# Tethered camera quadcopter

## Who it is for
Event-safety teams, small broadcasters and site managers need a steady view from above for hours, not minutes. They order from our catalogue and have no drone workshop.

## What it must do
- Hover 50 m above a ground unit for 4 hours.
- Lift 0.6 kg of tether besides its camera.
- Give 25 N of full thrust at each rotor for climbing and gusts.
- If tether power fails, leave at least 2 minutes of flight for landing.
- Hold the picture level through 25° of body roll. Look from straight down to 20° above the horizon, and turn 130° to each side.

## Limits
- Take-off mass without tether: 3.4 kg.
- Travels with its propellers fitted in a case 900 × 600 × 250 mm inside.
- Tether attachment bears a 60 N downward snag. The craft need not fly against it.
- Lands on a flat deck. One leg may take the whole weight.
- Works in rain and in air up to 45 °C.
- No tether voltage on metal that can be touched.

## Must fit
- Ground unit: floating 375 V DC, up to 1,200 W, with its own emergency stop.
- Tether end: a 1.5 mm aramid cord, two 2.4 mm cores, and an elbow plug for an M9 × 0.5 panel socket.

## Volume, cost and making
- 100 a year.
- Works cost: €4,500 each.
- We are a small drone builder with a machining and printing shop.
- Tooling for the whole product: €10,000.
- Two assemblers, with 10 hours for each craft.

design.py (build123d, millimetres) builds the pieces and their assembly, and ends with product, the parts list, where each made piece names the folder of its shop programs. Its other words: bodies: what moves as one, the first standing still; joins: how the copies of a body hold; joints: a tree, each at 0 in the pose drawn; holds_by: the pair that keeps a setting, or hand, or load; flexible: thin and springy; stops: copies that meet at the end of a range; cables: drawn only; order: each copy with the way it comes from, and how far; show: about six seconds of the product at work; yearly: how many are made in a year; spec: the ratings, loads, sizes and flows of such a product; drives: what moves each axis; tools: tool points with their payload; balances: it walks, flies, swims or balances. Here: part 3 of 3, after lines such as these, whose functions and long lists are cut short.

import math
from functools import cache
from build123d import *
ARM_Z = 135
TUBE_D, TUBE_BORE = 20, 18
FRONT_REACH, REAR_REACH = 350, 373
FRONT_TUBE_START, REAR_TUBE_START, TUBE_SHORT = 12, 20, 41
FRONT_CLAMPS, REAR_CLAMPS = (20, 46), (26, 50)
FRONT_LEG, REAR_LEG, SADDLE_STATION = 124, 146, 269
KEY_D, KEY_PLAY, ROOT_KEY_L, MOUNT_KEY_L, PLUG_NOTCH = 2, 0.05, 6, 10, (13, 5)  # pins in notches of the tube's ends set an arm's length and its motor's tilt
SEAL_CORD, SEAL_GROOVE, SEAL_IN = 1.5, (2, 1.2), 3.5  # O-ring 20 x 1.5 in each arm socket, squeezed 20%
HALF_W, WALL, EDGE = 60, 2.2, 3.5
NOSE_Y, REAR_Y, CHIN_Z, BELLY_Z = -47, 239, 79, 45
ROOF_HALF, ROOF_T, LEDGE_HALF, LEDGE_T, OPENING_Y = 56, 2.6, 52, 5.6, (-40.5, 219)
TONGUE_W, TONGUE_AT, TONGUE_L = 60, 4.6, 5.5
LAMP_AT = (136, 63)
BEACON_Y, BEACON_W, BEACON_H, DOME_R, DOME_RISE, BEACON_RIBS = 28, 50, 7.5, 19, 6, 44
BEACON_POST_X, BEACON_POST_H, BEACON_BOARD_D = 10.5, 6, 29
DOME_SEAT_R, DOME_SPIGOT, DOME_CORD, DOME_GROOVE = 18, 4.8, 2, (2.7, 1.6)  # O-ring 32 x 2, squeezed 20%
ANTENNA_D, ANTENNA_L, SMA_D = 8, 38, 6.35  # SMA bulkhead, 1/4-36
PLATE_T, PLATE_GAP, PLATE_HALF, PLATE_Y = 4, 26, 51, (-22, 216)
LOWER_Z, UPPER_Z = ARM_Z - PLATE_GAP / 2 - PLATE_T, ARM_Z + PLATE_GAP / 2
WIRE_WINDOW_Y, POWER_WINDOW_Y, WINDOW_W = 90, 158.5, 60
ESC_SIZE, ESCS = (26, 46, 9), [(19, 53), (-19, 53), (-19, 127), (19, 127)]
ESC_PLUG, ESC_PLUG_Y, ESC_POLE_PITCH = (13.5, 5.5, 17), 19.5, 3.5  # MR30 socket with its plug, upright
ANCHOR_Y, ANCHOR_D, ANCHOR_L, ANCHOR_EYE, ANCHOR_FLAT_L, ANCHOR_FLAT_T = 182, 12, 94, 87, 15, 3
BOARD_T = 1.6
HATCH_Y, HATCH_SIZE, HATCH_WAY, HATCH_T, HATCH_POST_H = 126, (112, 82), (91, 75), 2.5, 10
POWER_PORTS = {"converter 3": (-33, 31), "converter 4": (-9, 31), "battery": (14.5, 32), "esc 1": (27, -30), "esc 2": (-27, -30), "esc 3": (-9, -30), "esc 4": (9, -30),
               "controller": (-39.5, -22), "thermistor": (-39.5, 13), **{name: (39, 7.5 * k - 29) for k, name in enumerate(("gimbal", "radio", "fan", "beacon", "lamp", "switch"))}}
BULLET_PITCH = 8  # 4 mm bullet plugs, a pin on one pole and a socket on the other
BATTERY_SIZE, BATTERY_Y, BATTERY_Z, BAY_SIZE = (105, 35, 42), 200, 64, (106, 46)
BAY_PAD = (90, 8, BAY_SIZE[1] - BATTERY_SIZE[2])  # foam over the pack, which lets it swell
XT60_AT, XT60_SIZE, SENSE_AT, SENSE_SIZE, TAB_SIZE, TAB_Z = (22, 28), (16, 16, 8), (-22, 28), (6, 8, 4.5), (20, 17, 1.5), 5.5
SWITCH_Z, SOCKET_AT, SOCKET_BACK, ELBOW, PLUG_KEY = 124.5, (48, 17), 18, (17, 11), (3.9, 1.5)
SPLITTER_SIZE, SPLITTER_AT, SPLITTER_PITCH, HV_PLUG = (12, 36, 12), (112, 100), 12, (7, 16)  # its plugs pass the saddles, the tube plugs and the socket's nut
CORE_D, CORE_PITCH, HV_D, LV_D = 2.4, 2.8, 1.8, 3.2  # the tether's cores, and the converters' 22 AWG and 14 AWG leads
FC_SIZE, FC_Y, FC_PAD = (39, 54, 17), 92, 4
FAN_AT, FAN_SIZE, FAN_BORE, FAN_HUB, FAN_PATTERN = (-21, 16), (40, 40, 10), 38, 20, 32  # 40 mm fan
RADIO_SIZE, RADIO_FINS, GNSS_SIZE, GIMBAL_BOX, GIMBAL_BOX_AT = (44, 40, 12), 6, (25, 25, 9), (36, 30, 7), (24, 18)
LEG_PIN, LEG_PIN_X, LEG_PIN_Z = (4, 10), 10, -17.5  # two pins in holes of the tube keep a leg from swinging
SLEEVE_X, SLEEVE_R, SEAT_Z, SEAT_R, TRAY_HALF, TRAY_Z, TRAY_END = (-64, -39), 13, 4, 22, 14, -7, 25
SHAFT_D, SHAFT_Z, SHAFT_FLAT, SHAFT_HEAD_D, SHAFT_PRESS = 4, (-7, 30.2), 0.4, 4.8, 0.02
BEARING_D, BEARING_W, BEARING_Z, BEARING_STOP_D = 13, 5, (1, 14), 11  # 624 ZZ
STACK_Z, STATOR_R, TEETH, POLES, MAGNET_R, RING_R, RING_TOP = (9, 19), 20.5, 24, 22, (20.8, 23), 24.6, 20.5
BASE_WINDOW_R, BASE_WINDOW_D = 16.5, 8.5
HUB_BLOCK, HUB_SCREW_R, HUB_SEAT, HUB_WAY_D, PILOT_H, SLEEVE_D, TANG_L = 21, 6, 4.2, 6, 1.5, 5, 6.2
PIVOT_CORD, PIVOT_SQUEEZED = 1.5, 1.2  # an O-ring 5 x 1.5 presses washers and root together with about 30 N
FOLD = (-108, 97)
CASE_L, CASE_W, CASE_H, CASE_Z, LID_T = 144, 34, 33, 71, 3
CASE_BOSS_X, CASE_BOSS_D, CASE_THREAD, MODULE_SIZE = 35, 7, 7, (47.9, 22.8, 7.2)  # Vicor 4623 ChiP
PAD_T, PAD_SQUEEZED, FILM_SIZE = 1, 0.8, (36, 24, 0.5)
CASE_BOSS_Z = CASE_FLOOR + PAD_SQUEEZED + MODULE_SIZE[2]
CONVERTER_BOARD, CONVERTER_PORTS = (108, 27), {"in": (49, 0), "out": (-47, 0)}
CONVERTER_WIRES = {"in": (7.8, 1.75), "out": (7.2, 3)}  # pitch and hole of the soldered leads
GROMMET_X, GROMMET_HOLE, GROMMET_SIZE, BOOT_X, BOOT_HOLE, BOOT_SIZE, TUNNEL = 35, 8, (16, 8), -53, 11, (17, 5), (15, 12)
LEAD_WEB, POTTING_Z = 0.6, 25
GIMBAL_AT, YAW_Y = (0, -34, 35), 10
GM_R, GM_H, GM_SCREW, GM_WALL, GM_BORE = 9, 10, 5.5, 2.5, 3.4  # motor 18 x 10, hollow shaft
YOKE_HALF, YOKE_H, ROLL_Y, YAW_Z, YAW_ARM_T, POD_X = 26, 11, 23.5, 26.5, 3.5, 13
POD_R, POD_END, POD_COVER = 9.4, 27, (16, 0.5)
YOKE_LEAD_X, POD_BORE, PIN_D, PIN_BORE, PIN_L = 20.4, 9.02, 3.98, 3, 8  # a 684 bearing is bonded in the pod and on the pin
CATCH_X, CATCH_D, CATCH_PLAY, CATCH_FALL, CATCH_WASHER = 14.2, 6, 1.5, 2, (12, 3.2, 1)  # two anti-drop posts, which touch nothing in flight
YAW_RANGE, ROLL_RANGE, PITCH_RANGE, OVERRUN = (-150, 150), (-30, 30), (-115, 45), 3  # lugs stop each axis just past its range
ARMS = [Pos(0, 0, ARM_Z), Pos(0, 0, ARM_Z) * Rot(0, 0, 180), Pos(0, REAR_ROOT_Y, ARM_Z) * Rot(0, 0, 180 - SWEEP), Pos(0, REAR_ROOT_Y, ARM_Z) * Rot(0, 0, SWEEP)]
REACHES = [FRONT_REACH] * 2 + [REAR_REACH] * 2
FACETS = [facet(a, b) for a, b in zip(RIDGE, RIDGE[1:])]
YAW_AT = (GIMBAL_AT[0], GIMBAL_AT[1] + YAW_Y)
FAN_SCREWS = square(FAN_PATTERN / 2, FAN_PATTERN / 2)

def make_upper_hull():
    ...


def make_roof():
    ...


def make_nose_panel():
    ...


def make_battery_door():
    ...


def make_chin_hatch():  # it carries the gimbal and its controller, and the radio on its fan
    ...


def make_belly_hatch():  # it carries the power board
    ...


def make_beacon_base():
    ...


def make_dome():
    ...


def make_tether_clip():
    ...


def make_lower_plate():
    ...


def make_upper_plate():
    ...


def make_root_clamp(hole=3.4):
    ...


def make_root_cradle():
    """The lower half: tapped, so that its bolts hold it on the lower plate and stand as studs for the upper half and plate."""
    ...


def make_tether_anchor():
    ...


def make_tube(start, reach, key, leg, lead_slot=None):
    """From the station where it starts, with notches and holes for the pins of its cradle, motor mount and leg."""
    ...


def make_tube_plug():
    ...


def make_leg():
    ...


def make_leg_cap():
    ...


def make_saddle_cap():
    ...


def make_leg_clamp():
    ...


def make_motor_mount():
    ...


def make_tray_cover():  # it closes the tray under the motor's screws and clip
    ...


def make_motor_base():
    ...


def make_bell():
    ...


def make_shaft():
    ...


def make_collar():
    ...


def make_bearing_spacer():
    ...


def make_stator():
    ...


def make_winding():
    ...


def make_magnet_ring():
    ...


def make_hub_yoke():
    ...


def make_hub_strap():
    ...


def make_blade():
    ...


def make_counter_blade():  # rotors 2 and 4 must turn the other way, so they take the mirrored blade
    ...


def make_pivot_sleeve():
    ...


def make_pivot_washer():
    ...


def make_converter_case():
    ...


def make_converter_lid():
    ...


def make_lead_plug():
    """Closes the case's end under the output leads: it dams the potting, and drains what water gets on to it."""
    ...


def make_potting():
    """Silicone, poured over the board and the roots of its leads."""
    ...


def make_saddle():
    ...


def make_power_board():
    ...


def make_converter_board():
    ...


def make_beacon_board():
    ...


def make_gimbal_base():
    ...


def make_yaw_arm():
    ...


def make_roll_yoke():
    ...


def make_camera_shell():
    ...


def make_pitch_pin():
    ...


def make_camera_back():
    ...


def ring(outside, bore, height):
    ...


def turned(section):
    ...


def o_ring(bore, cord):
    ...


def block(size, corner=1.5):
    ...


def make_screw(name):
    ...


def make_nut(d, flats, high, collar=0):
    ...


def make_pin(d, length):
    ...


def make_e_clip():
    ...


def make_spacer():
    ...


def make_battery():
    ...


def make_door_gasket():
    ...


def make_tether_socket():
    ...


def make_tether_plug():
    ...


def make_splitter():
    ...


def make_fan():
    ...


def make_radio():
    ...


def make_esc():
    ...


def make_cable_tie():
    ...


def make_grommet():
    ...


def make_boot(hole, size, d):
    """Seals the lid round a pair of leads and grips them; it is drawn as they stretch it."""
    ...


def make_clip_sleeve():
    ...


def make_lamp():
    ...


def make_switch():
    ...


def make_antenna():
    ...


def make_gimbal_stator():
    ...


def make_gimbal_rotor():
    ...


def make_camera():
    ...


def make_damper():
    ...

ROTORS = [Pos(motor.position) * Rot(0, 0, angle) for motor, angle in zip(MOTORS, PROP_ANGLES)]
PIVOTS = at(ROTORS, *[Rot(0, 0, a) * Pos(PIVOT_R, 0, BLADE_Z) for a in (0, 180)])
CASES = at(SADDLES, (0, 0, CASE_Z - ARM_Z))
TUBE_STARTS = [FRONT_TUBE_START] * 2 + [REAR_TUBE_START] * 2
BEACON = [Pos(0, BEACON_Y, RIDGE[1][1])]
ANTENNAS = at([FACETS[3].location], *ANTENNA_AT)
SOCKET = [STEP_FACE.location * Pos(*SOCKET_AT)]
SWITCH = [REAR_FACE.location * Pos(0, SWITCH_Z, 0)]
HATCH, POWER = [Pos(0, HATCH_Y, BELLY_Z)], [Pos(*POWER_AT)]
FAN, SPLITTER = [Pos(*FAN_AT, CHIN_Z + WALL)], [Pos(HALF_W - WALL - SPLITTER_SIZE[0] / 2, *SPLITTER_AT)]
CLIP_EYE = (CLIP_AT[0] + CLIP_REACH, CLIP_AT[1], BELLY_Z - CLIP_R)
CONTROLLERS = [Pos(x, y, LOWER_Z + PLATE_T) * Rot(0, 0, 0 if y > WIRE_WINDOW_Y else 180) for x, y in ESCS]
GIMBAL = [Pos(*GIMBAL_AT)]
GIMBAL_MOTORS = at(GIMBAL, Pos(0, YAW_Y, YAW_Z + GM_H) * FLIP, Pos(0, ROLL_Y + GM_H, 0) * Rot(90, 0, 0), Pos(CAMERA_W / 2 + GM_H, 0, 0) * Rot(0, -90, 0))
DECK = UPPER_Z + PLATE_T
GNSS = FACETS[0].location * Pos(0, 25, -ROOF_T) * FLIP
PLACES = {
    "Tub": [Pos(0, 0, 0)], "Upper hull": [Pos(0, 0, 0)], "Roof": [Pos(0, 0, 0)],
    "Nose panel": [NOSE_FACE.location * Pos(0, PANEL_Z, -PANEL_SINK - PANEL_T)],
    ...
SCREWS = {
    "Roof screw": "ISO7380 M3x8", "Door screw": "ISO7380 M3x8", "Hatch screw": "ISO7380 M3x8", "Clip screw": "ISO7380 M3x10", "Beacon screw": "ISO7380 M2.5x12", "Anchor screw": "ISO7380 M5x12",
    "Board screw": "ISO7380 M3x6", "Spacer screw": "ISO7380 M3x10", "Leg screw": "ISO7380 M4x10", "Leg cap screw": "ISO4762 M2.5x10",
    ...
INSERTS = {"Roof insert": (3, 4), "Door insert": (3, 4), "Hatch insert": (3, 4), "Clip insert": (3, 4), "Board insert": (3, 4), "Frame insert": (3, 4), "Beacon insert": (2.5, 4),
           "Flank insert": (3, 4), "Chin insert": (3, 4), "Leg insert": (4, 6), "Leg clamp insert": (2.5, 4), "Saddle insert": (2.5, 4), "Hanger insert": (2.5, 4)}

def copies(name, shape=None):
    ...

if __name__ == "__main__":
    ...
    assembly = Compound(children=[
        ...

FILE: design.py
        *copies("Upper hull", make_upper_hull()),  # Upper hull
        *copies("Roof", make_roof()),  # Roof
        *copies("Nose panel", make_nose_panel()),  # Nose panel
        *copies("Flank insert"),  # Flank insert
        *copies("Flank screw"),  # Flank screw
        *copies("Arm seal", o_ring(TUBE_D + SEAL_GROOVE[1] - SEAL_CORD, SEAL_CORD)),  # Arm seal
        *copies("Roof insert"),  # Roof insert
        *copies("Roof screw"),  # Roof screw
        *copies("Battery door", make_battery_door()),  # Battery door
        *copies("Door gasket", make_door_gasket()),  # Door gasket
        *copies("Door insert"),  # Door insert
        *copies("Door screw"),  # Door screw
        *copies("Battery pad", block((90, 30, REAR_Y - BATTERY_Y - BATTERY_SIZE[1]))),  # Battery pad
        *copies("Bay pad", block(BAY_PAD)),  # Bay pad
        *copies("Battery", make_battery()),  # Battery
        *copies("Beacon base", make_beacon_base()),  # Beacon base
        *copies("Dome", make_dome()),  # Dome
        *copies("Dome ring", o_ring(2 * DOME_SEAT_R - DOME_GROOVE[1] - DOME_CORD, DOME_CORD)),  # Dome ring
        *copies("Beacon board", make_beacon_board()),  # Beacon board
        *copies("Beacon insert"),  # Beacon insert
        *copies("Beacon screw"),  # Beacon screw
        *copies("Antenna socket", turned([(0, -ROOF_T - 7), (3, -ROOF_T - 7), (3, -ROOF_T - 2), (4.5, -ROOF_T - 2), (4.5, -ROOF_T), (SMA_D / 2, -ROOF_T), (SMA_D / 2, 7.5), (0, 7.5)])),  # Antenna socket
        *copies("Antenna nut", make_nut(SMA_D, 8, 1.8)),  # Antenna nut
        *copies("Antenna", make_antenna()),  # Antenna
        *copies("Amber lamp", make_lamp()),  # Amber lamp
        *copies("Master switch", make_switch()),  # Master switch
        *copies("Switch nut", make_nut(6, 8, 1.6)),  # Switch nut
        *copies("Tether socket", make_tether_socket()),  # Tether socket
        *copies("Tether plug", make_tether_plug()),  # Tether plug
        *copies("Socket nut", make_nut(9, 11, 2)),  # Socket nut
        *copies("Tether clip", make_tether_clip()),  # Tether clip
        *copies("Clip insert"),  # Clip insert
        *copies("Clip screw"),  # Clip screw
        *copies("Clip sleeve", make_clip_sleeve()),  # Clip sleeve
        *copies("Tether splitter", make_splitter()),  # Tether splitter
        *copies("Tether anchor", make_tether_anchor()),  # Tether anchor
        *copies("Anchor screw"),  # Anchor screw
        *copies("Eye grommet", make_grommet()),  # Eye grommet
        *copies("Belly hatch", make_belly_hatch()),  # Belly hatch
        *copies("Hatch insert"),  # Hatch insert
        *copies("Hatch screw"),  # Hatch screw
        *copies("Power board", make_power_board()),  # Power board
        *copies("Board insert"),  # Board insert
        *copies("Board screw"),  # Board screw
        *copies("Lower plate", make_lower_plate()),  # Lower plate
        *copies("Upper plate", make_upper_plate()),  # Upper plate
        *copies("Frame insert"),  # Frame insert
        *copies("Spacer", make_spacer()),  # Spacer
        *copies("Spacer screw"),  # Spacer screw
        *copies("Root cradle", make_root_cradle()),  # Root cradle
        *copies("Root clamp", make_root_clamp()),  # Root clamp
        *copies("Root bolt", make_screw("ISO4762 M3x40")),  # Root bolt
        *copies("Root nut", make_nut(3, 5.5, 2.4, 1.6)),  # Root nut
        *copies("Root key", make_pin(KEY_D, ROOT_KEY_L)),  # Root key
        *copies("Motor controller", make_esc()),  # Motor controller
        *copies("Cable tie", make_cable_tie()),  # Cable tie
        *copies("Flight controller", block(FC_SIZE, 3)),  # Flight controller
        *copies("Damping pad", block((10, 10, FC_PAD), 1)),  # Damping pad
        *copies("Chin hatch", make_chin_hatch()),  # Chin hatch
        *copies("Chin insert"),  # Chin insert
        *copies("Chin screw"),  # Chin screw
        *copies("Fan", make_fan()),  # Fan
        *copies("Radio", make_radio()),  # Radio
        *copies("Radio screw"),  # Radio screw
        *copies("Satellite receiver", block(GNSS_SIZE, 3)),  # Satellite receiver
        *copies("Gimbal controller", block(GIMBAL_BOX)),  # Gimbal controller
        *copies("Front tube", make_tube(FRONT_TUBE_START, FRONT_REACH, FRONT_CLAMPS[0], FRONT_LEG)),  # Front tube
        *copies("Rear tube", make_tube(REAR_TUBE_START, REAR_REACH, REAR_CLAMPS[0], REAR_LEG, SADDLE_STATION)),  # Rear tube
        *copies("Tube plug", make_tube_plug()),  # Tube plug
        *copies("Leg", make_leg()),  # Leg
        *copies("Leg clamp", make_leg_clamp()),  # Leg clamp
        *copies("Leg cap", make_leg_cap()),  # Leg cap
        *copies("Leg pin", make_pin(*LEG_PIN)),  # Leg pin
        *copies("Leg insert"),  # Leg insert
        *copies("Leg screw"),  # Leg screw
        *copies("Leg clamp insert"),  # Leg clamp insert
        *copies("Leg cap screw"),  # Leg cap screw
        *copies("Motor mount", make_motor_mount()),  # Motor mount
        *copies("Mount screw"),  # Mount screw
        *copies("Motor screw"),  # Motor screw
        *copies("Mount key", make_pin(KEY_D, MOUNT_KEY_L)),  # Mount key
        *copies("Tray cover", make_tray_cover()),  # Tray cover
        *copies("Cover screw"),  # Cover screw
        *copies("Motor base", make_motor_base()),  # Motor base
        *copies("Stator", make_stator()),  # Stator
        *copies("Winding", make_winding()),  # Winding
        *copies("Bearing outer ring", ring(BEARING_D, 7, BEARING_W)),  # Bearing outer ring
        *copies("Bearing inner ring", ring(6.96, SHAFT_D, BEARING_W)),  # Bearing inner ring
        *copies("Bearing spacer", make_bearing_spacer()),  # Bearing spacer
        *copies("Bell", make_bell()),  # Bell
        *copies("Magnet ring", make_magnet_ring()),  # Magnet ring
        *copies("Shaft", make_shaft()),  # Shaft
        *copies("Collar", make_collar()),  # Collar
        *copies("Set screw", turned([(0, -3), (0.95, -3), (1.25, -2.7), (1.25, 0), (0.7, 0), (0.7, -1.2), (0, -1.2)])),  # Set screw
        *copies("Shaft clip", make_e_clip()),  # Shaft clip
        *copies("Hub yoke", make_hub_yoke()),  # Hub yoke
        *copies("Hub screw"),  # Hub screw
        *copies("Hub strap", make_hub_strap()),  # Hub strap
        *copies("Strap screw"),  # Strap screw
        *copies("Blade", make_blade()),  # Blade
        *copies("Counter blade", make_counter_blade()),  # Counter blade
        *copies("Pivot sleeve", make_pivot_sleeve()),  # Pivot sleeve
        *copies("Pivot washer", make_pivot_washer()),  # Pivot washer
        *copies("Pivot ring", o_ring(SLEEVE_D, PIVOT_CORD)),  # Pivot ring
        *copies("Pivot screw"),  # Pivot screw
        *copies("Pivot nut", make_nut(3, 5.5, 2.4, 1.6)),  # Pivot nut
        *copies("Saddle", make_saddle()),  # Saddle
        *copies("Saddle cap", make_saddle_cap()),  # Saddle cap
        *copies("Saddle insert"),  # Saddle insert
        *copies("Saddle cap screw"),  # Saddle cap screw
        *copies("Hanger insert"),  # Hanger insert
        *copies("Hanger screw"),  # Hanger screw
        *copies("Converter case", make_converter_case()),  # Converter case
        *copies("Lead plug", make_lead_plug()),  # Lead plug
        *copies("Converter lid", make_converter_lid()),  # Converter lid
        *copies("Lid screw"),  # Lid screw
        *copies("Grommet", make_boot(GROMMET_HOLE, GROMMET_SIZE, HV_D)),  # Grommet
        *copies("Lead boot", make_boot(BOOT_HOLE, BOOT_SIZE, LV_D)),  # Lead boot
        *copies("Potting", make_potting()),  # Potting
        *copies("Thermal pad", block((*MODULE_SIZE[:2], PAD_T))),  # Thermal pad
        *copies("Converter module", block(MODULE_SIZE)),  # Converter module
        *copies("Insulating film", block(FILM_SIZE, 1)),  # Insulating film
        *copies("Converter board", make_converter_board()),  # Converter board
        *copies("Converter screw", make_screw("ISO7380 M3x6")),  # Converter screw
        *copies("Damper", make_damper()),  # Damper
        *copies("Gimbal base", make_gimbal_base()),  # Gimbal base
        *copies("Catch washer", ring(*CATCH_WASHER)),  # Catch washer
        *copies("Catch screw"),  # Catch screw
        *copies("Yaw arm", make_yaw_arm()),  # Yaw arm
        *copies("Roll yoke", make_roll_yoke()),  # Roll yoke
        *copies("Camera shell", make_camera_shell()),  # Camera shell
        *copies("Camera", make_camera()),  # Camera
        *copies("Camera back", make_camera_back()),  # Camera back
        *copies("Inertial sensor", block((12, 12, 2.5), 1)),  # Inertial sensor
        *copies("Back screw"),  # Back screw
        *copies("Gimbal stator", make_gimbal_stator()),  # Gimbal stator
        *copies("Gimbal rotor", make_gimbal_rotor()),  # Gimbal rotor
        *copies("Gimbal stator screw"),  # Gimbal stator screw
        *copies("Gimbal rotor screw"),  # Gimbal rotor screw
        *copies("Pitch outer ring", ring(9, 5.64, 4)),  # Pitch outer ring
        *copies("Pitch inner ring", ring(5.6, 4, 4)),  # Pitch inner ring
        *copies("Pitch pin", make_pitch_pin()),  # Pitch pin
        *copies("Pin liner", ring(PIN_BORE - 0.1, PIN_BORE - 0.5, PIN_L + 1)),  # Pin liner
        *copies("Pod cover", turned([(0, 0), (POD_COVER[0] / 2, 0), (POD_COVER[0] / 2, POD_COVER[1]), (0, POD_COVER[1])])),  # Pod cover
    ])


# ---------------------------------------------------------------- the product


def each(*names):
    return [f"{name}-{k + 1}" for name in names for k in range(len(PLACES[name]))]


def share(k, shares, *names):
    """The copies that belong to the k-th of several like assemblies."""
    return [copy for name in names for copy in each(name)[k * len(PLACES[name]) // shares:(k + 1) * len(PLACES[name]) // shares]]

def world(frame, *point):
    return [round(v, 2) for v in (frame * Pos(*point)).position]


def heading(frame, axis=(0, 0, 1)):
    return [round(v, 4) for v in (frame * Pos(*axis)).position - frame.position]


def put(names, axis=(0, 0, 1), travel=30):
    """Steps that bring copies in along an axis of their own."""
    ways = {}
    for copy in each(names) if isinstance(names, str) else names:
        name, _, number = copy.rpartition("-")
        ways.setdefault(tuple(heading(PLACES[name][int(number) - 1], axis)), []).append(copy)
    return [{"put": some, "from": list(way), "travel": travel} for way, some in ways.items()]


def group(name, first, *steps):
    return {"group": name, "steps": [{"put": first}, *[step for some in steps for step in some]]}


def bring(name, way, travel):
    return [{"put": ["@" + name], "from": list(way), "travel": travel}]


def pairs(small, large, how):
    """Joins each copy of the small piece to the copy of the large one that it belongs to."""
    many, few = each(small), each(large)
    return [[copy, few[k * len(few) // len(many)], how] for k, copy in enumerate(many)]


ABOVE, BELOW, OUTWARD, INWARD = (0, 0, 1), (0, 0, -1), (1, 0, 0), (-1, 0, 0)
TUBES = each("Front tube", "Rear tube")
BLADES = share(0, 2, "Blade") + share(0, 2, "Counter blade") + share(1, 2, "Blade") + share(1, 2, "Counter blade")
SENSES = (-1, 1, -1, 1)


def motor_steps(k):
    of = lambda *names: share(k, 4, *names)
    rings = list(zip(of("Bearing outer ring"), of("Bearing inner ring")))
    return [
        group(f"bell {k + 1}", of("Bell"), put(of("Shaft"), ABOVE, 40), put(of("Magnet ring"), BELOW)),
        group(f"motor {k + 1}", of("Motor base"), put(rings[0], BELOW), put(of("Bearing spacer")), put(rings[1]), put(of("Stator", "Winding")), bring(f"bell {k + 1}", ABOVE, 40),
              put(of("Collar"), BELOW), put(of("Shaft clip"), INWARD, 10), put(of("Set screw"))),
        *put(of("Motor mount"), OUTWARD, 40), *put(of("Mount key"), BELOW, 12), *put(of("Mount screw")), *bring(f"motor {k + 1}", ABOVE, 30), *put(of("Motor screw")),
        *put(of("Tray cover"), BELOW, 10), *put(of("Cover screw"), travel=10),
    ]


def arm_steps(k):
    """An arm is built and wired on the bench, and slides in, plugs first, until its notch stops on the key."""
    return [group(f"arm {k + 1}", [TUBES[k]], put(share(k, 4, "Tube plug"), INWARD, 45), motor_steps(k), converter_steps(k - 2) if k > 1 else []),
            *bring(f"arm {k + 1}", heading(ARMS[k], OUTWARD), 100)]


def propeller_steps(k):
    """Blades are paired to 0.01 g, and a propeller is built and balanced to G6.3 on the bench; so is each bell."""
    of = lambda *names: share(k, 4, *names)
    washers = of("Pivot washer")
    return [group(f"propeller {k + 1}", of("Hub yoke"), put(of("Pivot sleeve")), put(washers[0::2]), put(BLADES[2 * k:2 * k + 2]), put(washers[1::2]), put(of("Pivot ring")),
                  put(of("Hub strap")), put(of("Strap screw")), put(of("Pivot screw")), put(of("Pivot nut"))),
            *bring(f"propeller {k + 1}", ABOVE, 20), *put(of("Hub screw"))]


def leg_steps(k):
    of = lambda *names: share(k, 4, *names)
    return [group(f"leg {k + 1}", of("Leg"), put(of("Leg insert")), put(of("Leg clamp")), put(of("Leg clamp insert", "Leg pin")), put(of("Leg screw"))),
            *bring(f"leg {k + 1}", BELOW, 30), *put(of("Leg cap")), *put(of("Leg cap screw"))]


def converter_steps(k):
    of = lambda *names: share(k, 2, *names)
    return [group(f"hanger {k + 1}", of("Saddle"), put(of("Saddle insert", "Hanger insert")), put(of("Converter lid"), BELOW), put(of("Hanger screw")), put(of("Grommet", "Lead boot"))),
            group(f"converter board {k + 1}", of("Converter board"), put(of("Converter module"), BELOW)),
            group(f"converter {k + 1}", of("Converter case"), [{"put": of("Insulating film"), "from": list(ABOVE), "travel": 40}], put(of("Thermal pad"), ABOVE, 40), bring(f"converter board {k + 1}", ABOVE, 40),
                  put(of("Converter screw")), put(of("Lead plug"), ABOVE, 40), [{"put": of("Potting"), "in_place": "poured"}], bring(f"hanger {k + 1}", ABOVE, 20), put(of("Lid screw"))),
            *bring(f"converter {k + 1}", BELOW, 30), *put(of("Saddle cap")), *put(of("Saddle cap screw"))]


def gimbal_steps():
    of = lambda k, *names: share(k, 3, *names)
    motor = lambda k: of(k, "Gimbal stator", "Gimbal rotor")
    return [
        group("camera", each("Camera shell"), put(motor(2)[::-1], BELOW), put(of(2, "Gimbal rotor screw")), put("Camera", (0, 1, 0)), put("Inertial sensor"), put("Camera back"), put("Back screw")),
        group("gimbal", each("Gimbal base"), put(motor(0)), put(of(0, "Gimbal stator screw")), put("Yaw arm", BELOW), put(of(0, "Gimbal rotor screw")),
              put(motor(1)), put(of(1, "Gimbal stator screw")), put("Roll yoke", (0, -1, 0)), put(of(1, "Gimbal rotor screw")), put(each("Pitch outer ring", "Pitch inner ring"), BELOW, 10),
              bring("camera", (0, -1, 0), 40), put(of(2, "Gimbal stator screw")), put("Pitch pin"), put("Pin liner"), put("Pod cover", travel=10), put("Damper")),
        *bring("gimbal", BELOW, 20), *put("Catch washer"), *put("Catch screw"),
    ]


order = [
    {"put": ["Tub-1"]},
    *put(each("Door insert", "Hatch insert", "Chin insert", "Clip insert", "Frame insert", "Flank insert"), travel=12), *put("Flank screw", travel=12),
    *put("Nose panel"), *put("Amber lamp", BELOW, 12), *put("Master switch", BELOW, 25), *put("Switch nut"),
    *put(each("Tether socket", "Tether plug")), {"put": ["Socket nut-1"], "path": [heading(SOCKET[0], (0, 0, -SOCKET_BACK - 3)), [-20, 0, 0], [0, 0, 140]]},
    *put("Tether clip", BELOW), *put("Clip screw"), *put("Clip sleeve", travel=15), {"put": ["Tether splitter-1"], "path": [[-20, 0, 0], [0, 0, 80]]},
    group("lower deck", each("Lower plate"), put("Root cradle", BELOW), put("Root bolt", travel=45), put("Root key"), put("Motor controller"), [{"put": [tie], "in_place": "tied"} for tie in each("Cable tie")]),
    *bring("lower deck", ABOVE, 80), *put("Spacer"), *put("Tether anchor", BELOW, 100), *put("Anchor screw"), *put("Eye grommet", travel=10),
    group("upper hull", each("Upper hull"), put("Roof insert", travel=12), put("Arm seal", travel=10)), *bring("upper hull", ABOVE, 45),
    *[step for k in range(4) for step in arm_steps(k)],
    *put("Root clamp", travel=60), *put("Upper plate", travel=50), *put(each("Spacer screw", "Root nut"), travel=45),
    *[step for k in range(4) for step in leg_steps(k)], *put("Damping pad", travel=45), *put("Flight controller", travel=45),
    group("chin", each("Chin hatch"), put("Fan"), put("Radio"), put("Radio screw"), put("Gimbal controller"), gimbal_steps()), *bring("chin", BELOW, 40), *put("Chin screw"),
    group("dome", each("Dome"), put("Dome ring", BELOW, 10)),
    group("roof", each("Roof"), put("Beacon insert"), put("Beacon base"), put("Beacon board"), put("Beacon screw"), bring("dome", ABOVE, 20),
          put("Antenna socket", BELOW), put("Antenna nut"), put("Antenna"), put("Satellite receiver")),
    {"put": ["@roof"], "path": [heading(FACETS[0].location, (0, TONGUE_L + 0.2, 0)), [0, 0, 40]]}, *put("Roof screw"),
    group("hatch", each("Belly hatch"), put("Board insert", travel=12), put("Power board"), put("Board screw")), *bring("hatch", BELOW, 40), *put("Hatch screw"),
    {"put": ["Bay pad-1"], "path": [[0, 0, -5], [0, 20, 0]]}, *put("Battery", (0, 1, 0), 60), group("door", each("Battery door"), put("Door gasket", BELOW), put("Battery pad")), *bring("door", (0, 1, 0), 20), *put("Door screw"),
    *[step for k in range(4) for step in propeller_steps(k)],
]


def lead(d, colour, corners, bodies=None, bend=3.4):
    """A cable along straight runs, bent round each corner at a radius of so many diameters."""
    points = [Vector(*p) for p in corners]
    bodies = bodies or ["frame"] * len(points)
    runs = [(b - a).normalized() for a, b in zip(points, points[1:])]
    need = [0, *(bend * d * math.tan(math.radians(u.get_angle(v)) / 2) for u, v in zip(runs, runs[1:])), 0]
    stops = []
    for k, run in enumerate(runs):
        a, b = points[k], points[k + 1]
        spare = (b - a).length - need[k] - need[k + 1]
        if spare > 1.5:
            stops += [(bodies[k], a + run * need[k], run), (bodies[k + 1], b - run * need[k + 1], run)]
        else:
            stops.append((bodies[k], a + run * ((b - a).length * need[k] / (need[k] + need[k + 1])), run))
    return {"d": d, "finish": colour + " rubber", "through": [[body, [round(v, 2) for v in p], [round(v, 3) for v in way]] for body, p, way in stops]}


def port(name, dx=0, dy=0, up=0):
    return world(POWER[0], POWER_PORTS[name][0] + dx, POWER_PORTS[name][1] + dy, BOARD_T + up)


def service_loop(start, d, way, onto, low=82):
    """From a plug on the power board round a U, whose slack lets the hatch down, to a point in plan."""
    bend = 7 * d
    far = [p + w * (bend + 14) for p, w in zip(start, way)]
    return [start, (*start[:2], low), (*far, low), (*far, low + bend), (*onto, low + bend)]


def bight(lane, x, y, z):
    """Forward over the chin and back into a socket, so that the chin hatch can be let down."""
    return [(lane, 62, UNDER_Z), (lane, -30, UNDER_Z), (x, -30, z), (x, y, z)]


def to_deck(x, y, end, out, z):
    """Up through the wire window, and between the plates to the service window at one end of the flight controller."""
    window = FC_Y + end * (FC_SIZE[1] / 2 + 10)
    return [(x, y, UPPER_Z - 6), (out, window, UPPER_Z - 6), (out, window, z)]


POLES_OF = ((1, "red"), (-1, "black"))
ESC_Z, UNDER_Z = LOWER_Z + PLATE_T + 3.3, LOWER_Z - 6
FC_FRONT, FC_BACK, FC_Z = FC_Y - FC_SIZE[1] / 2, FC_Y + FC_SIZE[1] / 2, DECK + FC_PAD + 5
BOX_FRONT, BOX_Z = GIMBAL_BOX_AT[1] - GIMBAL_BOX[1] / 2, CHIN_Z + WALL + 5


def motor_leads(k):
    """Three phases through the tube and round a loop in the service window to their plug; the controller's supply and its signal."""
    arm, reach, (x, y) = ARMS[k], REACHES[k], ESCS[k]
    rear, side = (1 if k > 1 else -1), math.copysign(1, x)
    inner = y - rear * ESC_SIZE[1] / 2
    leads = []
    for n in (-1, 0, 1):
        run = [(reach - BASE_WINDOW_R, SEAT_Z + STACK_Z[0] - 3), (reach - BASE_WINDOW_R, 0), (reach - 45, 0), (reach - 75, 4), (TUBE_STARTS[k] - (8 if k > 1 else 8.5) + 1.5 * n, 4)]
        way = [world(arm, s, -2.4 * n * rear * side, z) for s, z in run]
        rise, pole = (side * (3.5 + 1.5 * n), y + rear * (4 + 2 * n)), world(CONTROLLERS[k], n * side * rear * ESC_POLE_PITCH, ESC_PLUG_Y, ESC_PLUG[2])
        leads.append(lead(2.2, "black", [*way, (*rise, ARM_Z + 4), (*rise, DECK + 12), (*pole[:2], DECK + 12), pole]))
    riser = inner - rear * 11
    for n, colour in POLES_OF:
        outlet, tap = f"esc {k + 1}", x - 5 * rear * side + 2.5 * n
        leads.append(lead(2.6, colour, [*service_loop(port(outlet, 2.5 * n), 2.6, (0, -1), (tap, riser), 85), (tap, riser, ESC_Z), (tap, inner, ESC_Z)]))
    signal, pin = x + rear * side * 8, side * 9
    leads.append(lead(1.2, "white", [(signal, inner, ESC_Z), (signal, inner - rear * 7, ESC_Z), *to_deck(signal, inner - rear * 7, rear, pin, FC_Z), (pin, FC_BACK if k > 1 else FC_FRONT, FC_Z)]))
    return leads


def splitter_pole(k, n, down=0):
    return world(SPLITTER[0], 0, (k - 1) * SPLITTER_PITCH + n, -HV_PLUG[1] - down)


def converter_leads(k):
    """25 V and 375 V through their boots in the lid, under the saddle and into the tube, to plugs on the power board and the splitter."""
    arm, case, side = ARMS[k + 2], CASES[k], 2 * k - 1
    top, lid, tube = CASE_BOSS_Z + BOARD_T, CASE_H + LID_T, ARM_Z - CASE_Z
    leads = []
    for n, colour in POLES_OF:
        pad, boot, y = (CONVERTER_PORTS["out"][0], n * CONVERTER_WIRES["out"][0] / 2), (BOOT_X, n * (LV_D + LEAD_WEB) / 2), 1.75 * n
        low = [(*pad, top), (*pad, top + 5), (*boot, CASE_H - 6), (*boot, lid + 15), (BOOT_X + 14, y, lid + 15), (-24, y, lid + 2.4), (-1, y, lid + 2.4), (-1, y, tube - 3.6)]
        mouth = world(arm, 16.5 + side * n, y, -3.6)
        down = (mouth[0], POWER_WINDOW_Y)
        loop = service_loop(port(f"converter {k + 3}", n * BULLET_PITCH / 2), LV_D, (0, -1), down, 87)
        leads.append(lead(LV_D, colour, [*(world(case, *p) for p in low), mouth, (*down, mouth[2]), *loop[::-1]], bend=3.1))
        pad, boot = (CONVERTER_PORTS["in"][0], n * CONVERTER_WIRES["in"][0] / 2), (GROMMET_X, n * (HV_D + LEAD_WEB) / 2)
        high = [(*pad, top), (*pad, top + 6), (*boot, CASE_H - 6), (*boot, lid + 14.3), (GROMMET_X - 9, n, lid + 14.3), (15, n, lid + 6), (3.4, n, lid + 6), (3.4, n, tube - 0.3)]
        mouth = world(arm, 5 + 0.5 * side * n, n, -0.3)
        down, (x, y, z) = (mouth[0], POWER_WINDOW_Y - 3), splitter_pole(k, n, 8)
        hang = [(*down, UNDER_Z + side), (x - 10, y - 8, UNDER_Z - 6), (x - 10, y - 8, z), (x, y, z), splitter_pole(k, n)]
        leads.append(lead(HV_D, colour, [*(world(case, *p) for p in high), mouth, (*down, mouth[2]), *hang]))
    return leads


def gimbal_leads():
    """To the yaw, roll and pitch motors and the camera: micro-coaxial bundles, whose plugs, 2.6 wide, pass the hollow shafts and the pitch pin lengthwise."""
    g = lambda *p: world(GIMBAL[0], *p)
    back = ROLL_Y + GM_H
    socket = lambda n: [(GIMBAL_BOX_AT[0] - 12 + 3 * n, y, BOX_Z) for y in (BOX_FRONT, BOX_FRONT - 6)]

    def through_yaw(n, x, y):
        return [*socket(n), (x, YAW_AT[1] + y, BOX_Z), g(x, YAW_Y + y, 20 + y), g(x, 24, 20 + y), g(x, 30, 16 + y), g(x, back + 8 - y, 16 + y)]

    def through_roll(side):
        x, yoke = 0.7 * side, ROLL_Y - GM_WALL - 1.9
        return [*through_yaw(side + 1, x, -0.4), g(x, back + 8.4, 0), g(x, yoke, 0), g(side * 12, yoke, 0), g(side * YOKE_LEAD_X, 13, 0)]

    carried = ["frame"] * 3 + ["yaw arm"] * 5 + ["roll yoke"] * 4
    return [
        lead(1.2, "black", [*socket(-1), (0, YAW_AT[1] + GM_SCREW, BOX_Z), g(0, YAW_Y + GM_SCREW, YAW_Z + GM_H)]),
        lead(1.2, "black", [*through_yaw(1, 0, 0.8), g(0, back + 7.2, GM_SCREW), g(0, back, GM_SCREW)], ["frame"] * 3 + ["yaw arm"] * 6),
        lead(1.2, "black", [*through_roll(1), g(YOKE_LEAD_X, GM_R, 0)], carried),
        lead(1.2, "black", [*through_roll(-1), g(-YOKE_LEAD_X, 0, 0), g(-7.5, 0, 0)], carried + ["camera"]),
    ]


def body_leads():
    """Those to the roof lie in loops on the deck, which let it be lifted 120 and unplugged."""
    radio_front, radio_z = FAN_AT[1] - RADIO_SIZE[1] / 2, CHIN_Z + WALL + FAN_SIZE[2] + RADIO_FINS + RADIO_SIZE[2] / 2
    eye_z, coil, box_x = LOWER_Z - ANCHOR_EYE, DECK + 6, GIMBAL_BOX_AT[0]
    loop = lambda name, d, onto, dy=0: service_loop(port(name, dy=dy), d, (-math.copysign(1, POWER_PORTS[name][0]), 0), onto, 78)
    from_controller = lambda x: [(x, FC_FRONT, FC_Z + 4), *to_deck(x, WIRE_WINDOW_Y, -1, x, FC_Z + 4)[::-1], (x, WIRE_WINDOW_Y, UNDER_Z)]
    sense, pack = port("thermistor"), (SENSE_AT[0], BATTERY_Y - SENSE_SIZE[1], BATTERY_Z + SENSE_AT[1])
    leads = [
        lead(2.8, "grey", [*loop("controller", 2.8, (-24, 90)), *to_deck(-24, 90, 1, -15, FC_Z + 5), (-15, FC_BACK, FC_Z + 5)]),
        lead(1.8, "grey", [*loop("radio", 1.8, (34, 88)), *bight(9, -14, radio_front, radio_z)]),
        lead(1.6, "grey", [*loop("fan", 1.6, (37, 92)), *bight(12, FAN_AT[0] + 10, FAN_AT[1] - FAN_SIZE[1] / 2, CHIN_Z + WALL + 8)]),
        lead(1.8, "grey", [*loop("gimbal", 1.8, (40, 82)), *bight(box_x + 14, box_x + 14, BOX_FRONT, BOX_Z)]),
        lead(1.6, "grey", [*from_controller(-1), *bight(6, -8, radio_front, radio_z)]),
        lead(1.6, "grey", [*from_controller(1), *bight(box_x + 9, box_x + 9, BOX_FRONT, BOX_Z)]),
        lead(1.6, "grey", [(-3, radio_front, radio_z), (-3, -16, radio_z), (box_x + 4, -16, BOX_Z + 3), (box_x + 4, -8, BOX_Z), (box_x + 4, BOX_FRONT, BOX_Z)]),
        lead(1.6, "grey", [(-14, FC_FRONT, coil + 11), (-14, 55, coil + 11), (-44, 55, coil + 11), (-44, 125, coil + 11), (-44, 125, coil), (-44, 30, coil), world(GNSS, -8, -26, 5), world(GNSS, -8, -GNSS_SIZE[1] / 2, 5)]),
        lead(1.6, "grey", [pack, (pack[0], sense[1] - 22, pack[2]), (sense[0], sense[1] - 22, pack[2]), (*sense[:2], pack[2]), sense]),
    ]
    for socket, side in zip(ANTENNAS, (-1, 1)):
        x, y, z = world(socket, 0, 0, -ROOF_T - 4.5)
        way = [*bight(4 + side, FAN_AT[0] - 10 + 6 * side, radio_front, radio_z)[::-1], (side * 28, 94, UNDER_Z), *to_deck(side * 28, 94, 1, side * 24, coil)]
        leads.append(lead(1.4, "black", [*way, (x, 112, coil), (x, 60, coil), (x, 60, coil + 11), (x, y - 14, z), (x, y - 3, z)]))
    for n, colour in POLES_OF:
        # the battery's lead lies in a U, so that its plug comes out of the door with the battery
        (x, y, _), pin, z = port("battery", 3.6 * n), XT60_AT[0] - 3.6 * n, BATTERY_Z + XT60_AT[1]
        turn, out = HATCH_Y - 4 + 2 * n, XT60_AT[0] + 18 - 2 * n
        leads.append(lead(LV_D, colour, [(pin, BATTERY_Y - XT60_SIZE[1], z), (pin, y + 16, z), (out, y - 6, z), (out, turn, z), (x - 4, turn, z), (x, y, z), port("battery", 3.6 * n)]))
        pad, lane = world(BEACON[0], -2.1 * n, 0, BEACON_POST_H), 44 + 0.7 * n
        coiled = [(lane, 70, coil), (lane, 125, coil), (lane, 125, coil + 11), (lane, 60, 176), (pad[0], BEACON_Y + 22, 176), (pad[0], BEACON_Y, 176), pad]
        leads.append(lead(1.2, colour, [*loop("beacon", 1.2, (28, 88 - 0.7 * n), -n), *to_deck(28, 88 - 0.7 * n, -1, 24 + n, coil), *coiled]))
        y, z = LAMP_AT[0] + 1.2 * n, LAMP_AT[1]
        leads.append(lead(1, colour, [*loop("lamp", 1, (47, y), n), (47, y, z), (HALF_W - WALL - 5, y, z)]))
        under = UNDER_Z + 1.3
        leads.append(lead(1.2, colour, [*loop("switch", 1.2, (44 + n, 150), -n), (38 + n, 168, under), (14 + n, 190, under), (2 + n, 217, under), (2 * n, 221, SWITCH_Z), world(SWITCH[0], -2 * n, 0, -WALL - 10)]))
        # from the tether socket's moulded back to its plug in the splitter
        leads.append(lead(HV_D, colour, [*(world(SOCKET[0], n, 0, -SOCKET_BACK - out) for out in (0, 6)), splitter_pole(2, n, 14), splitter_pole(2, n)]))
    # the tether's aramid cord is tied through the anchor's eye and takes its pull; its two cores run slack past it, through the clip's sleeve, to the plug
    cord = [(-34, 10, -3), (-14, 0, 0), (10, 0, 0), (10, 0, -11), (-14, 0, -11), (-34, 10, -5)]
    leads.append(lead(1.5, "black", [(x, ANCHOR_Y + y, eye_z + z) for x, y, z in cord]))
    loops = {1: [(36, 236, 39), (80, 236, 40), (74, 200, 40)], -1: [(44, 221, 37), (77, 218, 38), (92, 199, 38)]}
    for n, colour in POLES_OF:
        x, y, z = CLIP_EYE[0] - n * CORE_PITCH / 2, *CLIP_EYE[1:]
        start = [(along, ANCHOR_Y + 12 + 1.3 * n, eye_z - 2) for along in (-34, 16)]
        leads.append(lead(CORE_D, "black", [*start, *loops[n], (x, y + 15, z), (x, y, z)], bend=8))
        leads.append(lead(CORE_D, colour, [(x, y, z), (x, 131, z), *[world(SOCKET[0], ELBOW[0] + out, 1.3 * n, ELBOW[1]) for out in (10 - 1.4 * n, 0)]]))
    return leads


def made(name, material, finish, **more):
    return {name: {"folder": name.lower().replace(" ", "_"), "material": material, "finish": finish, **more}}


def thread(male, d, pitch, a, b):
    return {"male": male, "d": d, "pitch": pitch, "from": list(a), "to": list(b)}


def bought(name, finish, grams, material=None, threads=None):
    return {"bought": name, "finish": finish, "grams": grams, **({"material": material} if material else {}), **({"threads": threads} if threads else {})}


ANODISED, GUNMETAL, HULL_GREY = "#1f2022 anodised", "#99958e anodised", "#58595b plastic"
GREY, LIGHT, DARK, BLACK, ALLOY = "#77787c plastic", "#a2a3a3 plastic", "#37383b plastic", "#1c1c1e plastic", "aluminium 6061-T6"
PRINTED = {"Tub": HULL_GREY, "Upper hull": HULL_GREY, "Leg": "#66676b plastic", "Roof": GREY, "Nose panel": DARK, "Battery door": DARK, "Belly hatch": DARK, "Chin hatch": HULL_GREY, "Beacon base": "#55566a plastic", "Tether clip": DARK, "Tube plug": BLACK,
           "Leg clamp": GREY, "Leg cap": LIGHT, "Saddle": DARK, "Saddle cap": "#58595b plastic", "Lead plug": "#5a2a24 plastic", "Tray cover": DARK,
           "Gimbal base": BLACK, "Yaw arm": BLACK, "Roll yoke": BLACK, "Camera shell": BLACK, "Camera back": BLACK}
STATOR, GIMBAL_MOTOR = "frameless outrunner stator 41 x 10, 24 teeth of M270-35A, 9 turns a tooth in delta, 350 rpm/V, 25 V 25 A", "brushless gimbal motor 18 x 10, 12 V, hollow shaft, magnetic encoder"
CONNECTOR, SMA_PITCH = "keyed push-pull connector, 2 poles, 500 V 5 A, panel socket M9x0.5 with moulded back, and elbow plug", round(25.4 / 36, 3)

product = {
    "name": "Tethered camera quadcopter",
    "yearly": 100,
    "pieces": {
        **{k: v for name, finish in PRINTED.items() for k, v in made(name, "PA12", finish).items()},
        **made("Dome", "resin", "#1478ff plastic"),
        **made("Lower plate", "phenolic laminate", BLACK), **made("Upper plate", "phenolic laminate", BLACK),
        **made("Root cradle", ALLOY, "aluminium"), **made("Root clamp", ALLOY, "aluminium"), **made("Tether anchor", ALLOY, "aluminium"), **made("Motor mount", ALLOY, GUNMETAL),
        **made("Motor base", ALLOY, GUNMETAL), **made("Bell", ALLOY, GUNMETAL), **made("Collar", "stainless steel 303", "stainless steel"),
        **made("Shaft", "stainless steel 420", "stainless steel"), **made("Pivot sleeve", "stainless steel 303", "stainless steel"), **made("Bearing spacer", "stainless steel 303", "stainless steel"),
        **made("Pitch pin", "stainless steel 303", "stainless steel"),
        **made("Hub yoke", "aluminium 7075-T6", GUNMETAL), **made("Hub strap", "aluminium 7075-T6", GUNMETAL), **made("Pivot washer", "acetal (POM)", "white plastic"),
        **made("Blade", "PA6-GF30", "#8b8a8e plastic"), **made("Counter blade", "PA6-GF30", "#8b8a8e plastic"),
        **made("Converter case", ALLOY, ANODISED), **made("Converter lid", "aluminium 5052-H32", ANODISED),
        **made("Power board", "FR4", "green"), **made("Converter board", "FR4", "green"), **made("Beacon board", "FR4", "white"),
        **{name: {"bought": size, "finish": "stainless steel"} for name, size in SCREWS.items()},
        **{name: {"bought": f"INSERT M{d}x{length}"} for name, (d, length) in INSERTS.items()},
        "Pivot nut": {"bought": "ISO10511 M3"}, "Root nut": {"bought": "ISO10511 M3"}, "Set screw": {"bought": "ISO4026 M2.5x3"}, "Shaft clip": {"bought": "DIN6799 3.2"},
        "Pivot ring": {"bought": "ORING 5x1.5"}, "Dome ring": {"bought": "ORING 32x2"}, "Arm seal": {"bought": "ORING 20x1.5"},
        "Root key": {"bought": f"ISO2338 {KEY_D}x{ROOT_KEY_L}"}, "Mount key": {"bought": f"ISO2338 {KEY_D}x{MOUNT_KEY_L}"}, "Leg pin": {"bought": f"ISO2338 {LEG_PIN[0]}x{LEG_PIN[1]}"},
        "Catch washer": bought("wide washer 3.2 x 12 x 1", "stainless steel", 0.8, "stainless steel 304"),
        "Root bolt": bought("socket head cap screw M3 x 40, fully threaded", "stainless steel", 2.7, "stainless steel 304", [thread(True, 3, 0.5, (0, 0, 0), (0, 0, -40))]),
        "Pin liner": bought("slit polyimide sleeving 2.9 x 2.5, slipped over the lead once its plug has passed", "#b5651d plastic", 0.02, "polyimide"),
        "Converter screw": bought("button head screw M3 x 6, PEEK", "#c9b896 plastic", 0.1, "PEEK", [thread(True, 3, 0.5, (0, 0, 0), (0, 0, -6))]),
        "Insulating film": bought("self-adhesive polycarbonate insulating film 36 x 24 x 0.5", BLACK, 0.5, "PC"),
        "Bearing outer ring": {"bought": "BEARING 624"}, "Bearing inner ring": {"bought": "BEARING 624"},
        "Pitch outer ring": {"bought": "BEARING 684"}, "Pitch inner ring": {"bought": "BEARING 684"},
        "Amber lamp": {"bought": "LED 5", "finish": "#ffb02e plastic"},
        "Spacer": bought("hexagon spacer M3 x 26, male and female", "aluminium", 1.8, ALLOY, [thread(True, 3, 0.5, (0, 0, 0), (0, 0, -8)), thread(False, 3, 0.5, (0, 0, PLATE_GAP), (0, 0, PLATE_GAP - 9))]),
        "Front tube": bought("carbon fibre tube 20 x 18, cut to 297, notched and drilled", "#2f3032 plastic", 27.5, "carbon fibre"),
        "Rear tube": bought("carbon fibre tube 20 x 18, cut to 312, notched, drilled and slotted", "#2f3032 plastic", 29, "carbon fibre"),
        "Stator": bought(STATOR, "steel", 56), "Winding": bought(STATOR, "copper", 25),
        "Magnet ring": bought("frameless outrunner rotor ring 49 x 11.5, 22 magnets N42SH", "#33261f paint", 38),
        "Gimbal stator": bought(GIMBAL_MOTOR, ANODISED, 6, threads=[thread(False, 2, 0.4, (x, 0, 0), (x, 0, 3.3)) for x in (-GM_SCREW, GM_SCREW)]),
        "Gimbal rotor": bought(GIMBAL_MOTOR, ANODISED, 5, threads=[thread(False, 2, 0.4, (x, 0, GM_H), (x, 0, GM_H - 3.3)) for x in (-GM_SCREW, GM_SCREW)]),
        "Camera": bought("HD camera 15 x 15 with M12 lens, 5 V 1 W", "#14142a plastic", 7), "Inertial sensor": bought("inertial sensor module 12 x 12, stacks on the camera", "green plastic", 1),
        "Damper": bought("gimbal damper ball, silicone", "black rubber", 1.2, "silicone"),
        "Gimbal controller": bought("three-axis gimbal controller 12 V 1.5 A, on foam tape", BLACK, 12),
        "Motor controller": bought("brushless motor controller 6S 40 A with heat sink and MR30 plug, sealed", ANODISED, 30),
        "Cable tie": {**bought("cable tie 2.5 x 140", BLACK, 0.3, "PA6"), "flexible": True},
        "Flight controller": bought("flight controller 5 V with inertial sensors and barometer", DARK, 42), "Damping pad": bought("self-adhesive damping pad 10 x 10 x 4", "grey foam", 0.3, "foam"),
        "Radio": bought("video and telemetry radio 12 V 6 W with finned heat sink", ANODISED, 50, threads=[thread(False, 3, 0.5, (*p, 0), (*p, 9)) for p in FAN_SCREWS]),
        "Fan": bought("fan 40 x 40 x 10, 12 V 1 W, 14 m3/h, IP55", BLACK, 14), "Satellite receiver": bought("GNSS receiver with compass 5 V, on foam tape", BLACK, 18),
        "Antenna": bought("stub antenna 2.4 GHz, SMA", "#1b2030 plastic", 4, threads=[thread(False, SMA_D, SMA_PITCH, (0, 0, 0), (0, 0, 6.5))]),
        "Antenna socket": bought("SMA bulkhead socket, right-angle", "brass", 3, threads=[thread(True, SMA_D, SMA_PITCH, (0, 0, -ROOF_T), (0, 0, 7.5))]),
        "Antenna nut": bought("SMA nut 1/4-36", "steel", 0.4, threads=[thread(False, SMA_D, SMA_PITCH, (0, 0, 0), (0, 0, 1.8))]),
        "Master switch": bought("miniature toggle switch with locking lever, 30 V 3 A, bush M6x0.75", "steel", 5, threads=[thread(True, 6, 0.75, (0, 0, -WALL), (0, 0, 7 - WALL))]),
        "Switch nut": bought("panel nut M6x0.75", "steel", 0.4, threads=[thread(False, 6, 0.75, (0, 0, 0), (0, 0, 1.6))]),
        "Tether socket": bought(CONNECTOR, "steel", 5, threads=[thread(True, 9, 0.5, (0, 0, 0), (0, 0, -9))]), "Tether plug": bought(CONNECTOR, "#8e2f24 plastic", 8),
        "Tether splitter": bought("moulded two-way splitter 500 V 5 A with three keyed, shrouded plugs, on foam tape", "#8e2f24 plastic", 14),
        "Socket nut": bought("panel nut M9x0.5", "steel", 0.7, threads=[thread(False, 9, 0.5, (0, 0, 0), (0, 0, 2))]),
        "Battery": bought("lithium polymer battery 6S 22.2 V 1800 mAh 45C with protection, balancer, thermistor, XT60 socket and pull tab", "#23305c plastic", 290),
        "Battery pad": bought("self-adhesive foam pad 90 x 30 x 6", "black foam", 1, "foam"), "Bay pad": bought("self-adhesive foam strip 90 x 8 x 6", "black foam", 0.3, "foam"),
        "Door gasket": bought("self-adhesive closed-cell foam gasket 110.6 x 50 x 2", "black foam", 0.3, "foam"),
        "Converter module": bought("isolated DC-DC converter module DCM4623, 375 V to 25 V, 600 W", BLACK, 29), "Thermal pad": bought("thermal pad 48 x 23 x 1", "grey rubber", 3, "silicone"),
        "Eye grommet": bought("rubber grommet for an 8 hole in 3 sheet", "#7a3a22 rubber", 0.5, "rubber"),
        "Grommet": bought("sealing boot for an 8 hole in 3 sheet, grips two leads 1.8", "#7a3a22 rubber", 2, "rubber EPDM"),
        "Lead boot": bought("sealing boot for an 11 hole in 3 sheet, grips two leads 3.2", "black rubber", 1.6, "rubber EPDM"),
        "Clip sleeve": bought("split rubber sleeve 7.4 x 10, grips two cores 2.4", "grey rubber", 0.4, "rubber EPDM"),
        "Potting": bought("two-part silicone potting compound, 20 kV/mm, 65 ml", "grey rubber", 66, "silicone"),
        "Pod cover": bought("self-adhesive polycarbonate cover disc 16 x 0.5", BLACK, 0.1, "PC"),
    },
    "bodies": {
        "frame": ["Tub-1"],
        **{f"rotor {k + 1}": share(k, 4, "Bell", "Magnet ring", "Shaft", "Collar", "Set screw", "Shaft clip", "Bearing inner ring", "Bearing spacer", "Hub yoke", "Hub screw", "Hub strap", "Strap screw",
                                   "Pivot sleeve", "Pivot washer", "Pivot ring", "Pivot screw", "Pivot nut") for k in range(4)},
        **{f"blade {k + 1}": [blade] for k, blade in enumerate(BLADES)},
        "yaw arm": ["Yaw arm-1", *share(0, 3, "Gimbal rotor", "Gimbal rotor screw"), *share(1, 3, "Gimbal stator", "Gimbal stator screw")],
        "roll yoke": [*each("Roll yoke", "Pitch outer ring", "Pod cover"), *share(1, 3, "Gimbal rotor", "Gimbal rotor screw"), *share(2, 3, "Gimbal stator", "Gimbal stator screw")],
        "camera": [*each("Camera shell", "Camera", "Inertial sensor", "Camera back", "Back screw", "Pitch pin", "Pin liner", "Pitch inner ring"), *share(2, 3, "Gimbal rotor", "Gimbal rotor screw")],
    },
    "joins": [
        # Every screw that goes into metal gets medium thread locker, which no join names
        # The screws of the nylon caps are tightened to 0.1 N m only: pins, not friction, hold the legs upright
        *[join for name in ("Door insert", "Hatch insert", "Chin insert", "Clip insert", "Frame insert", "Flank insert") for join in pairs(name, "Tub", "press")],
        *pairs("Roof insert", "Upper hull", "press"), *pairs("Board insert", "Belly hatch", "press"),
        *pairs("Beacon insert", "Roof", "press"), *pairs("Leg insert", "Leg", "press"), *pairs("Leg clamp insert", "Leg clamp", "press"),
        *pairs("Saddle insert", "Saddle", "press"), *pairs("Hanger insert", "Saddle", "press"), *pairs("Clip sleeve", "Tether clip", "press"),
        *[join for name in ("Upper hull", "Nose panel", "Amber lamp", "Tether splitter", "Bay pad") for join in pairs(name, "Tub", "glue")],
        *[[key, cradle, "glue"] for key, cradle in zip(each("Root key"), each("Root cradle")[::2])], *pairs("Mount key", "Motor mount", "glue"), *pairs("Leg pin", "Leg clamp", "glue"),
        *pairs("Dome ring", "Dome", "press"), *pairs("Dome ring", "Beacon base", "press"), *pairs("Insulating film", "Converter case", "glue"),
        *pairs("Satellite receiver", "Roof", "glue"), *pairs("Gimbal controller", "Chin hatch", "glue"), *pairs("Battery pad", "Battery door", "glue"), *pairs("Door gasket", "Battery door", "glue"),
        *pairs("Damping pad", "Upper plate", "glue"), *pairs("Damping pad", "Flight controller", "glue"),
        *pairs("Cable tie", "Motor controller", "tie"), *pairs("Cable tie", "Lower plate", "tie"),
        *[[plug, tube, "glue"] for k, tube in enumerate(TUBES) for plug in share(k, 4, "Tube plug")],
        *[[clamp, tube, "clamp"] for k, tube in enumerate(TUBES) for clamp in share(k, 4, "Root cradle", "Root clamp", "Motor mount", "Leg clamp", "Leg cap")],
        *[[clamp, tube, "clamp"] for k, tube in enumerate(TUBES[2:]) for clamp in share(k, 2, "Saddle", "Saddle cap")],
        *pairs("Bearing outer ring", "Motor base", "press"), *pairs("Stator", "Motor base", "glue"), *pairs("Magnet ring", "Bell", "glue"), *pairs("Shaft", "Bell", "press"), *pairs("Shaft clip", "Shaft", "snap"),
        *pairs("Converter module", "Converter board", "solder"), *pairs("Thermal pad", "Converter case", "glue"), *pairs("Lead plug", "Converter case", "glue"),
        *pairs("Potting", "Converter case", "glue"), *pairs("Grommet", "Converter lid", "snap"), *pairs("Lead boot", "Converter lid", "snap"),
        *pairs("Damper", "Chin hatch", "snap"), *pairs("Damper", "Gimbal base", "snap"), *pairs("Camera", "Camera shell", "glue"), *pairs("Inertial sensor", "Camera", "glue"),
        *pairs("Pitch outer ring", "Roll yoke", "glue"), *pairs("Pitch pin", "Camera shell", "glue"), *pairs("Pitch inner ring", "Pitch pin", "glue"), *pairs("Pod cover", "Roll yoke", "glue"),
        *pairs("Pin liner", "Pitch pin", "glue"), *pairs("Eye grommet", "Tether anchor", "snap"),
    ],
    "joints": [
        *[{"name": f"rotor {k + 1}", "type": "hinge", "on": "frame", "moves": f"rotor {k + 1}", "at": world(ROTORS[k], 0, 0, 10), "axis": [0, 0, 1]} for k in range(4)],
        *[{"name": f"fold {k + 1}", "type": "hinge", "on": f"rotor {k // 2 + 1}", "moves": f"blade {k + 1}", "at": world(PIVOTS[k], 0, 0, 0), "axis": [0, 0, 1], "range": sorted(-SENSES[k // 2] * angle for angle in FOLD),
           "holds_by": [f"Pivot washer-{2 * k + 2}", blade]} for k, blade in enumerate(BLADES)],
        {"name": "yaw", "type": "hinge", "on": "frame", "moves": "yaw arm", "at": world(GIMBAL_MOTORS[0], 0, 0, 4), "axis": [0, 0, 1], "range": list(YAW_RANGE)},
        {"name": "roll", "type": "hinge", "on": "yaw arm", "moves": "roll yoke", "at": world(GIMBAL_MOTORS[1], 0, 0, 4), "axis": [0, 1, 0], "range": list(ROLL_RANGE)},
        {"name": "pitch", "type": "hinge", "on": "roll yoke", "moves": "camera", "at": list(GIMBAL_AT), "axis": [-1, 0, 0], "range": list(PITCH_RANGE)},
    ],
    "stops": [{"joint": joint, "at": end + math.copysign(OVERRUN, end), "between": each(*pieces)} for joint, ends, pieces in (
        ("yaw", YAW_RANGE, ("Yaw arm", "Gimbal base")), ("roll", ROLL_RANGE, ("Roll yoke", "Yaw arm")), ("pitch", PITCH_RANGE, ("Camera shell", "Roll yoke"))) for end in ends],
    "drives": [
        *[{"joint": f"rotor {k + 1}", "by": [f"Stator-{k + 1}", f"Magnet ring-{k + 1}"], "rated": 0.25, "peak": 0.45, "speed": 42000} for k in range(4)],
        *[{"joint": joint, "by": share(k, 3, "Gimbal stator", "Gimbal rotor"), "rated": 0.008, "peak": 0.015, "speed": 90} for k, joint in enumerate(("yaw", "roll", "pitch"))],
    ],
    "tools": [{"on": "Tether anchor-1", "at": [0, ANCHOR_Y, LOWER_Z - ANCHOR_EYE], "payload_kg": 0.6}],
    "balances": True,
    # Rails. 375 V DC, 3.1 A, floating: tether plug and socket, splitter, double-insulated 22 AWG pairs through the rear tubes to both converter boards, each limited to 1.55 A and fused at 3 A.
    #        A flying craft has no earth: isolated modules, potting, PEEK screws and film keep the 375 V from the cases, and the ground unit watches the insulation.
    #        25 V, 43 A: both converters, 14 AWG pairs to the power board, each through an ideal diode. They light the amber lamp whenever the tether is live, whatever the switch.
    #        The 6S battery joins through an 80 A fuse and a third ideal diode when they fail or run short; they recharge it at 0.23 A while the flight controller allows.
    #        25 V switched: the power board's master transistors, to the regulators and by 16 AWG pairs to the four 40 A controllers, about 5 A each in a hover and 17 A at peak.
    #        The controllers brake with 2.5 A each at most; a chopper burns up to 11 A of that from 27.6 V on.
    #        12 V, 2 A: gimbal controller and camera, 1.6 A. A second 12 V, 2 A: radio, 0.5 A, and behind a resettable fuse fan and beacon, 0.2 A. 5 V, 2 A: flight controller and satellite receiver.
    # Rotors 1 to 4: sensorless controllers 1 to 4, three 18 AWG phase leads through each tube, one signal lead each from the flight controller.
    # Yaw, roll and pitch motors with their encoders: gimbal controller, one lead each; those to roll and pitch pass the hollow shafts. Camera and inertial sensor: one lead through the pitch pin.
    # Current, the volts of bus, tether and battery, and the battery's thermistor: the power board's nine-core lead to the flight controller, which won't arm, or lands, on a low reserve.
    # Fan: the power board's fan outlet. It blows from under the chin through the radio's fins, and on past the power board and the controllers.
    # Stops: the master switch cuts motors and electronics, but the flight controller holds the supply on while it is armed; the radio's kill command stops the controllers;
    #        the ground unit cuts the 375 V. There are no holding brakes.
    # On the power board gimbal, radio, thermistor, lamp and master switch each have a plug of their own kind; fan and beacon share a rail and a plug.
    "cables": [*[cable for k in range(4) for cable in motor_leads(k)], *converter_leads(0), *converter_leads(1), *gimbal_leads(), *body_leads()],
    "order": order,
    "show": [
        {"light": True, "seconds": 0.4},
        {"move": {f"rotor {k + 1}": 360 * sense for k, sense in enumerate(SENSES)}, "seconds": 1},
        {"move": {**{f"rotor {k + 1}": 1440 * sense for k, sense in enumerate(SENSES)}, "yaw": 80, "pitch": -45}, "seconds": 1.5, "steady": True},
        {"move": {**{f"rotor {k + 1}": 2880 * sense for k, sense in enumerate(SENSES)}, "yaw": -80, "pitch": -80, "roll": 20}, "seconds": 2, "steady": True},
        {"move": {**{f"rotor {k + 1}": 3600 * sense for k, sense in enumerate(SENSES)}, "yaw": 0, "pitch": 0, "roll": 0}, "seconds": 1.2, "steady": True},
    ],
    "spec": {
        "grams": 3400,
        "volts": 375, "watts": 1200,
        # full thrust on each arm, and a snag of the tether: the anchor must bear it, but the rotors fly against the 6 N of its weight only
        "loads": [*[{"on": mount, "newtons": 25, "way": [0, 0, 1]} for mount in each("Motor mount")], {"on": "Tether anchor-1", "newtons": 60, "way": [0, 0, -1]}],
    },
}
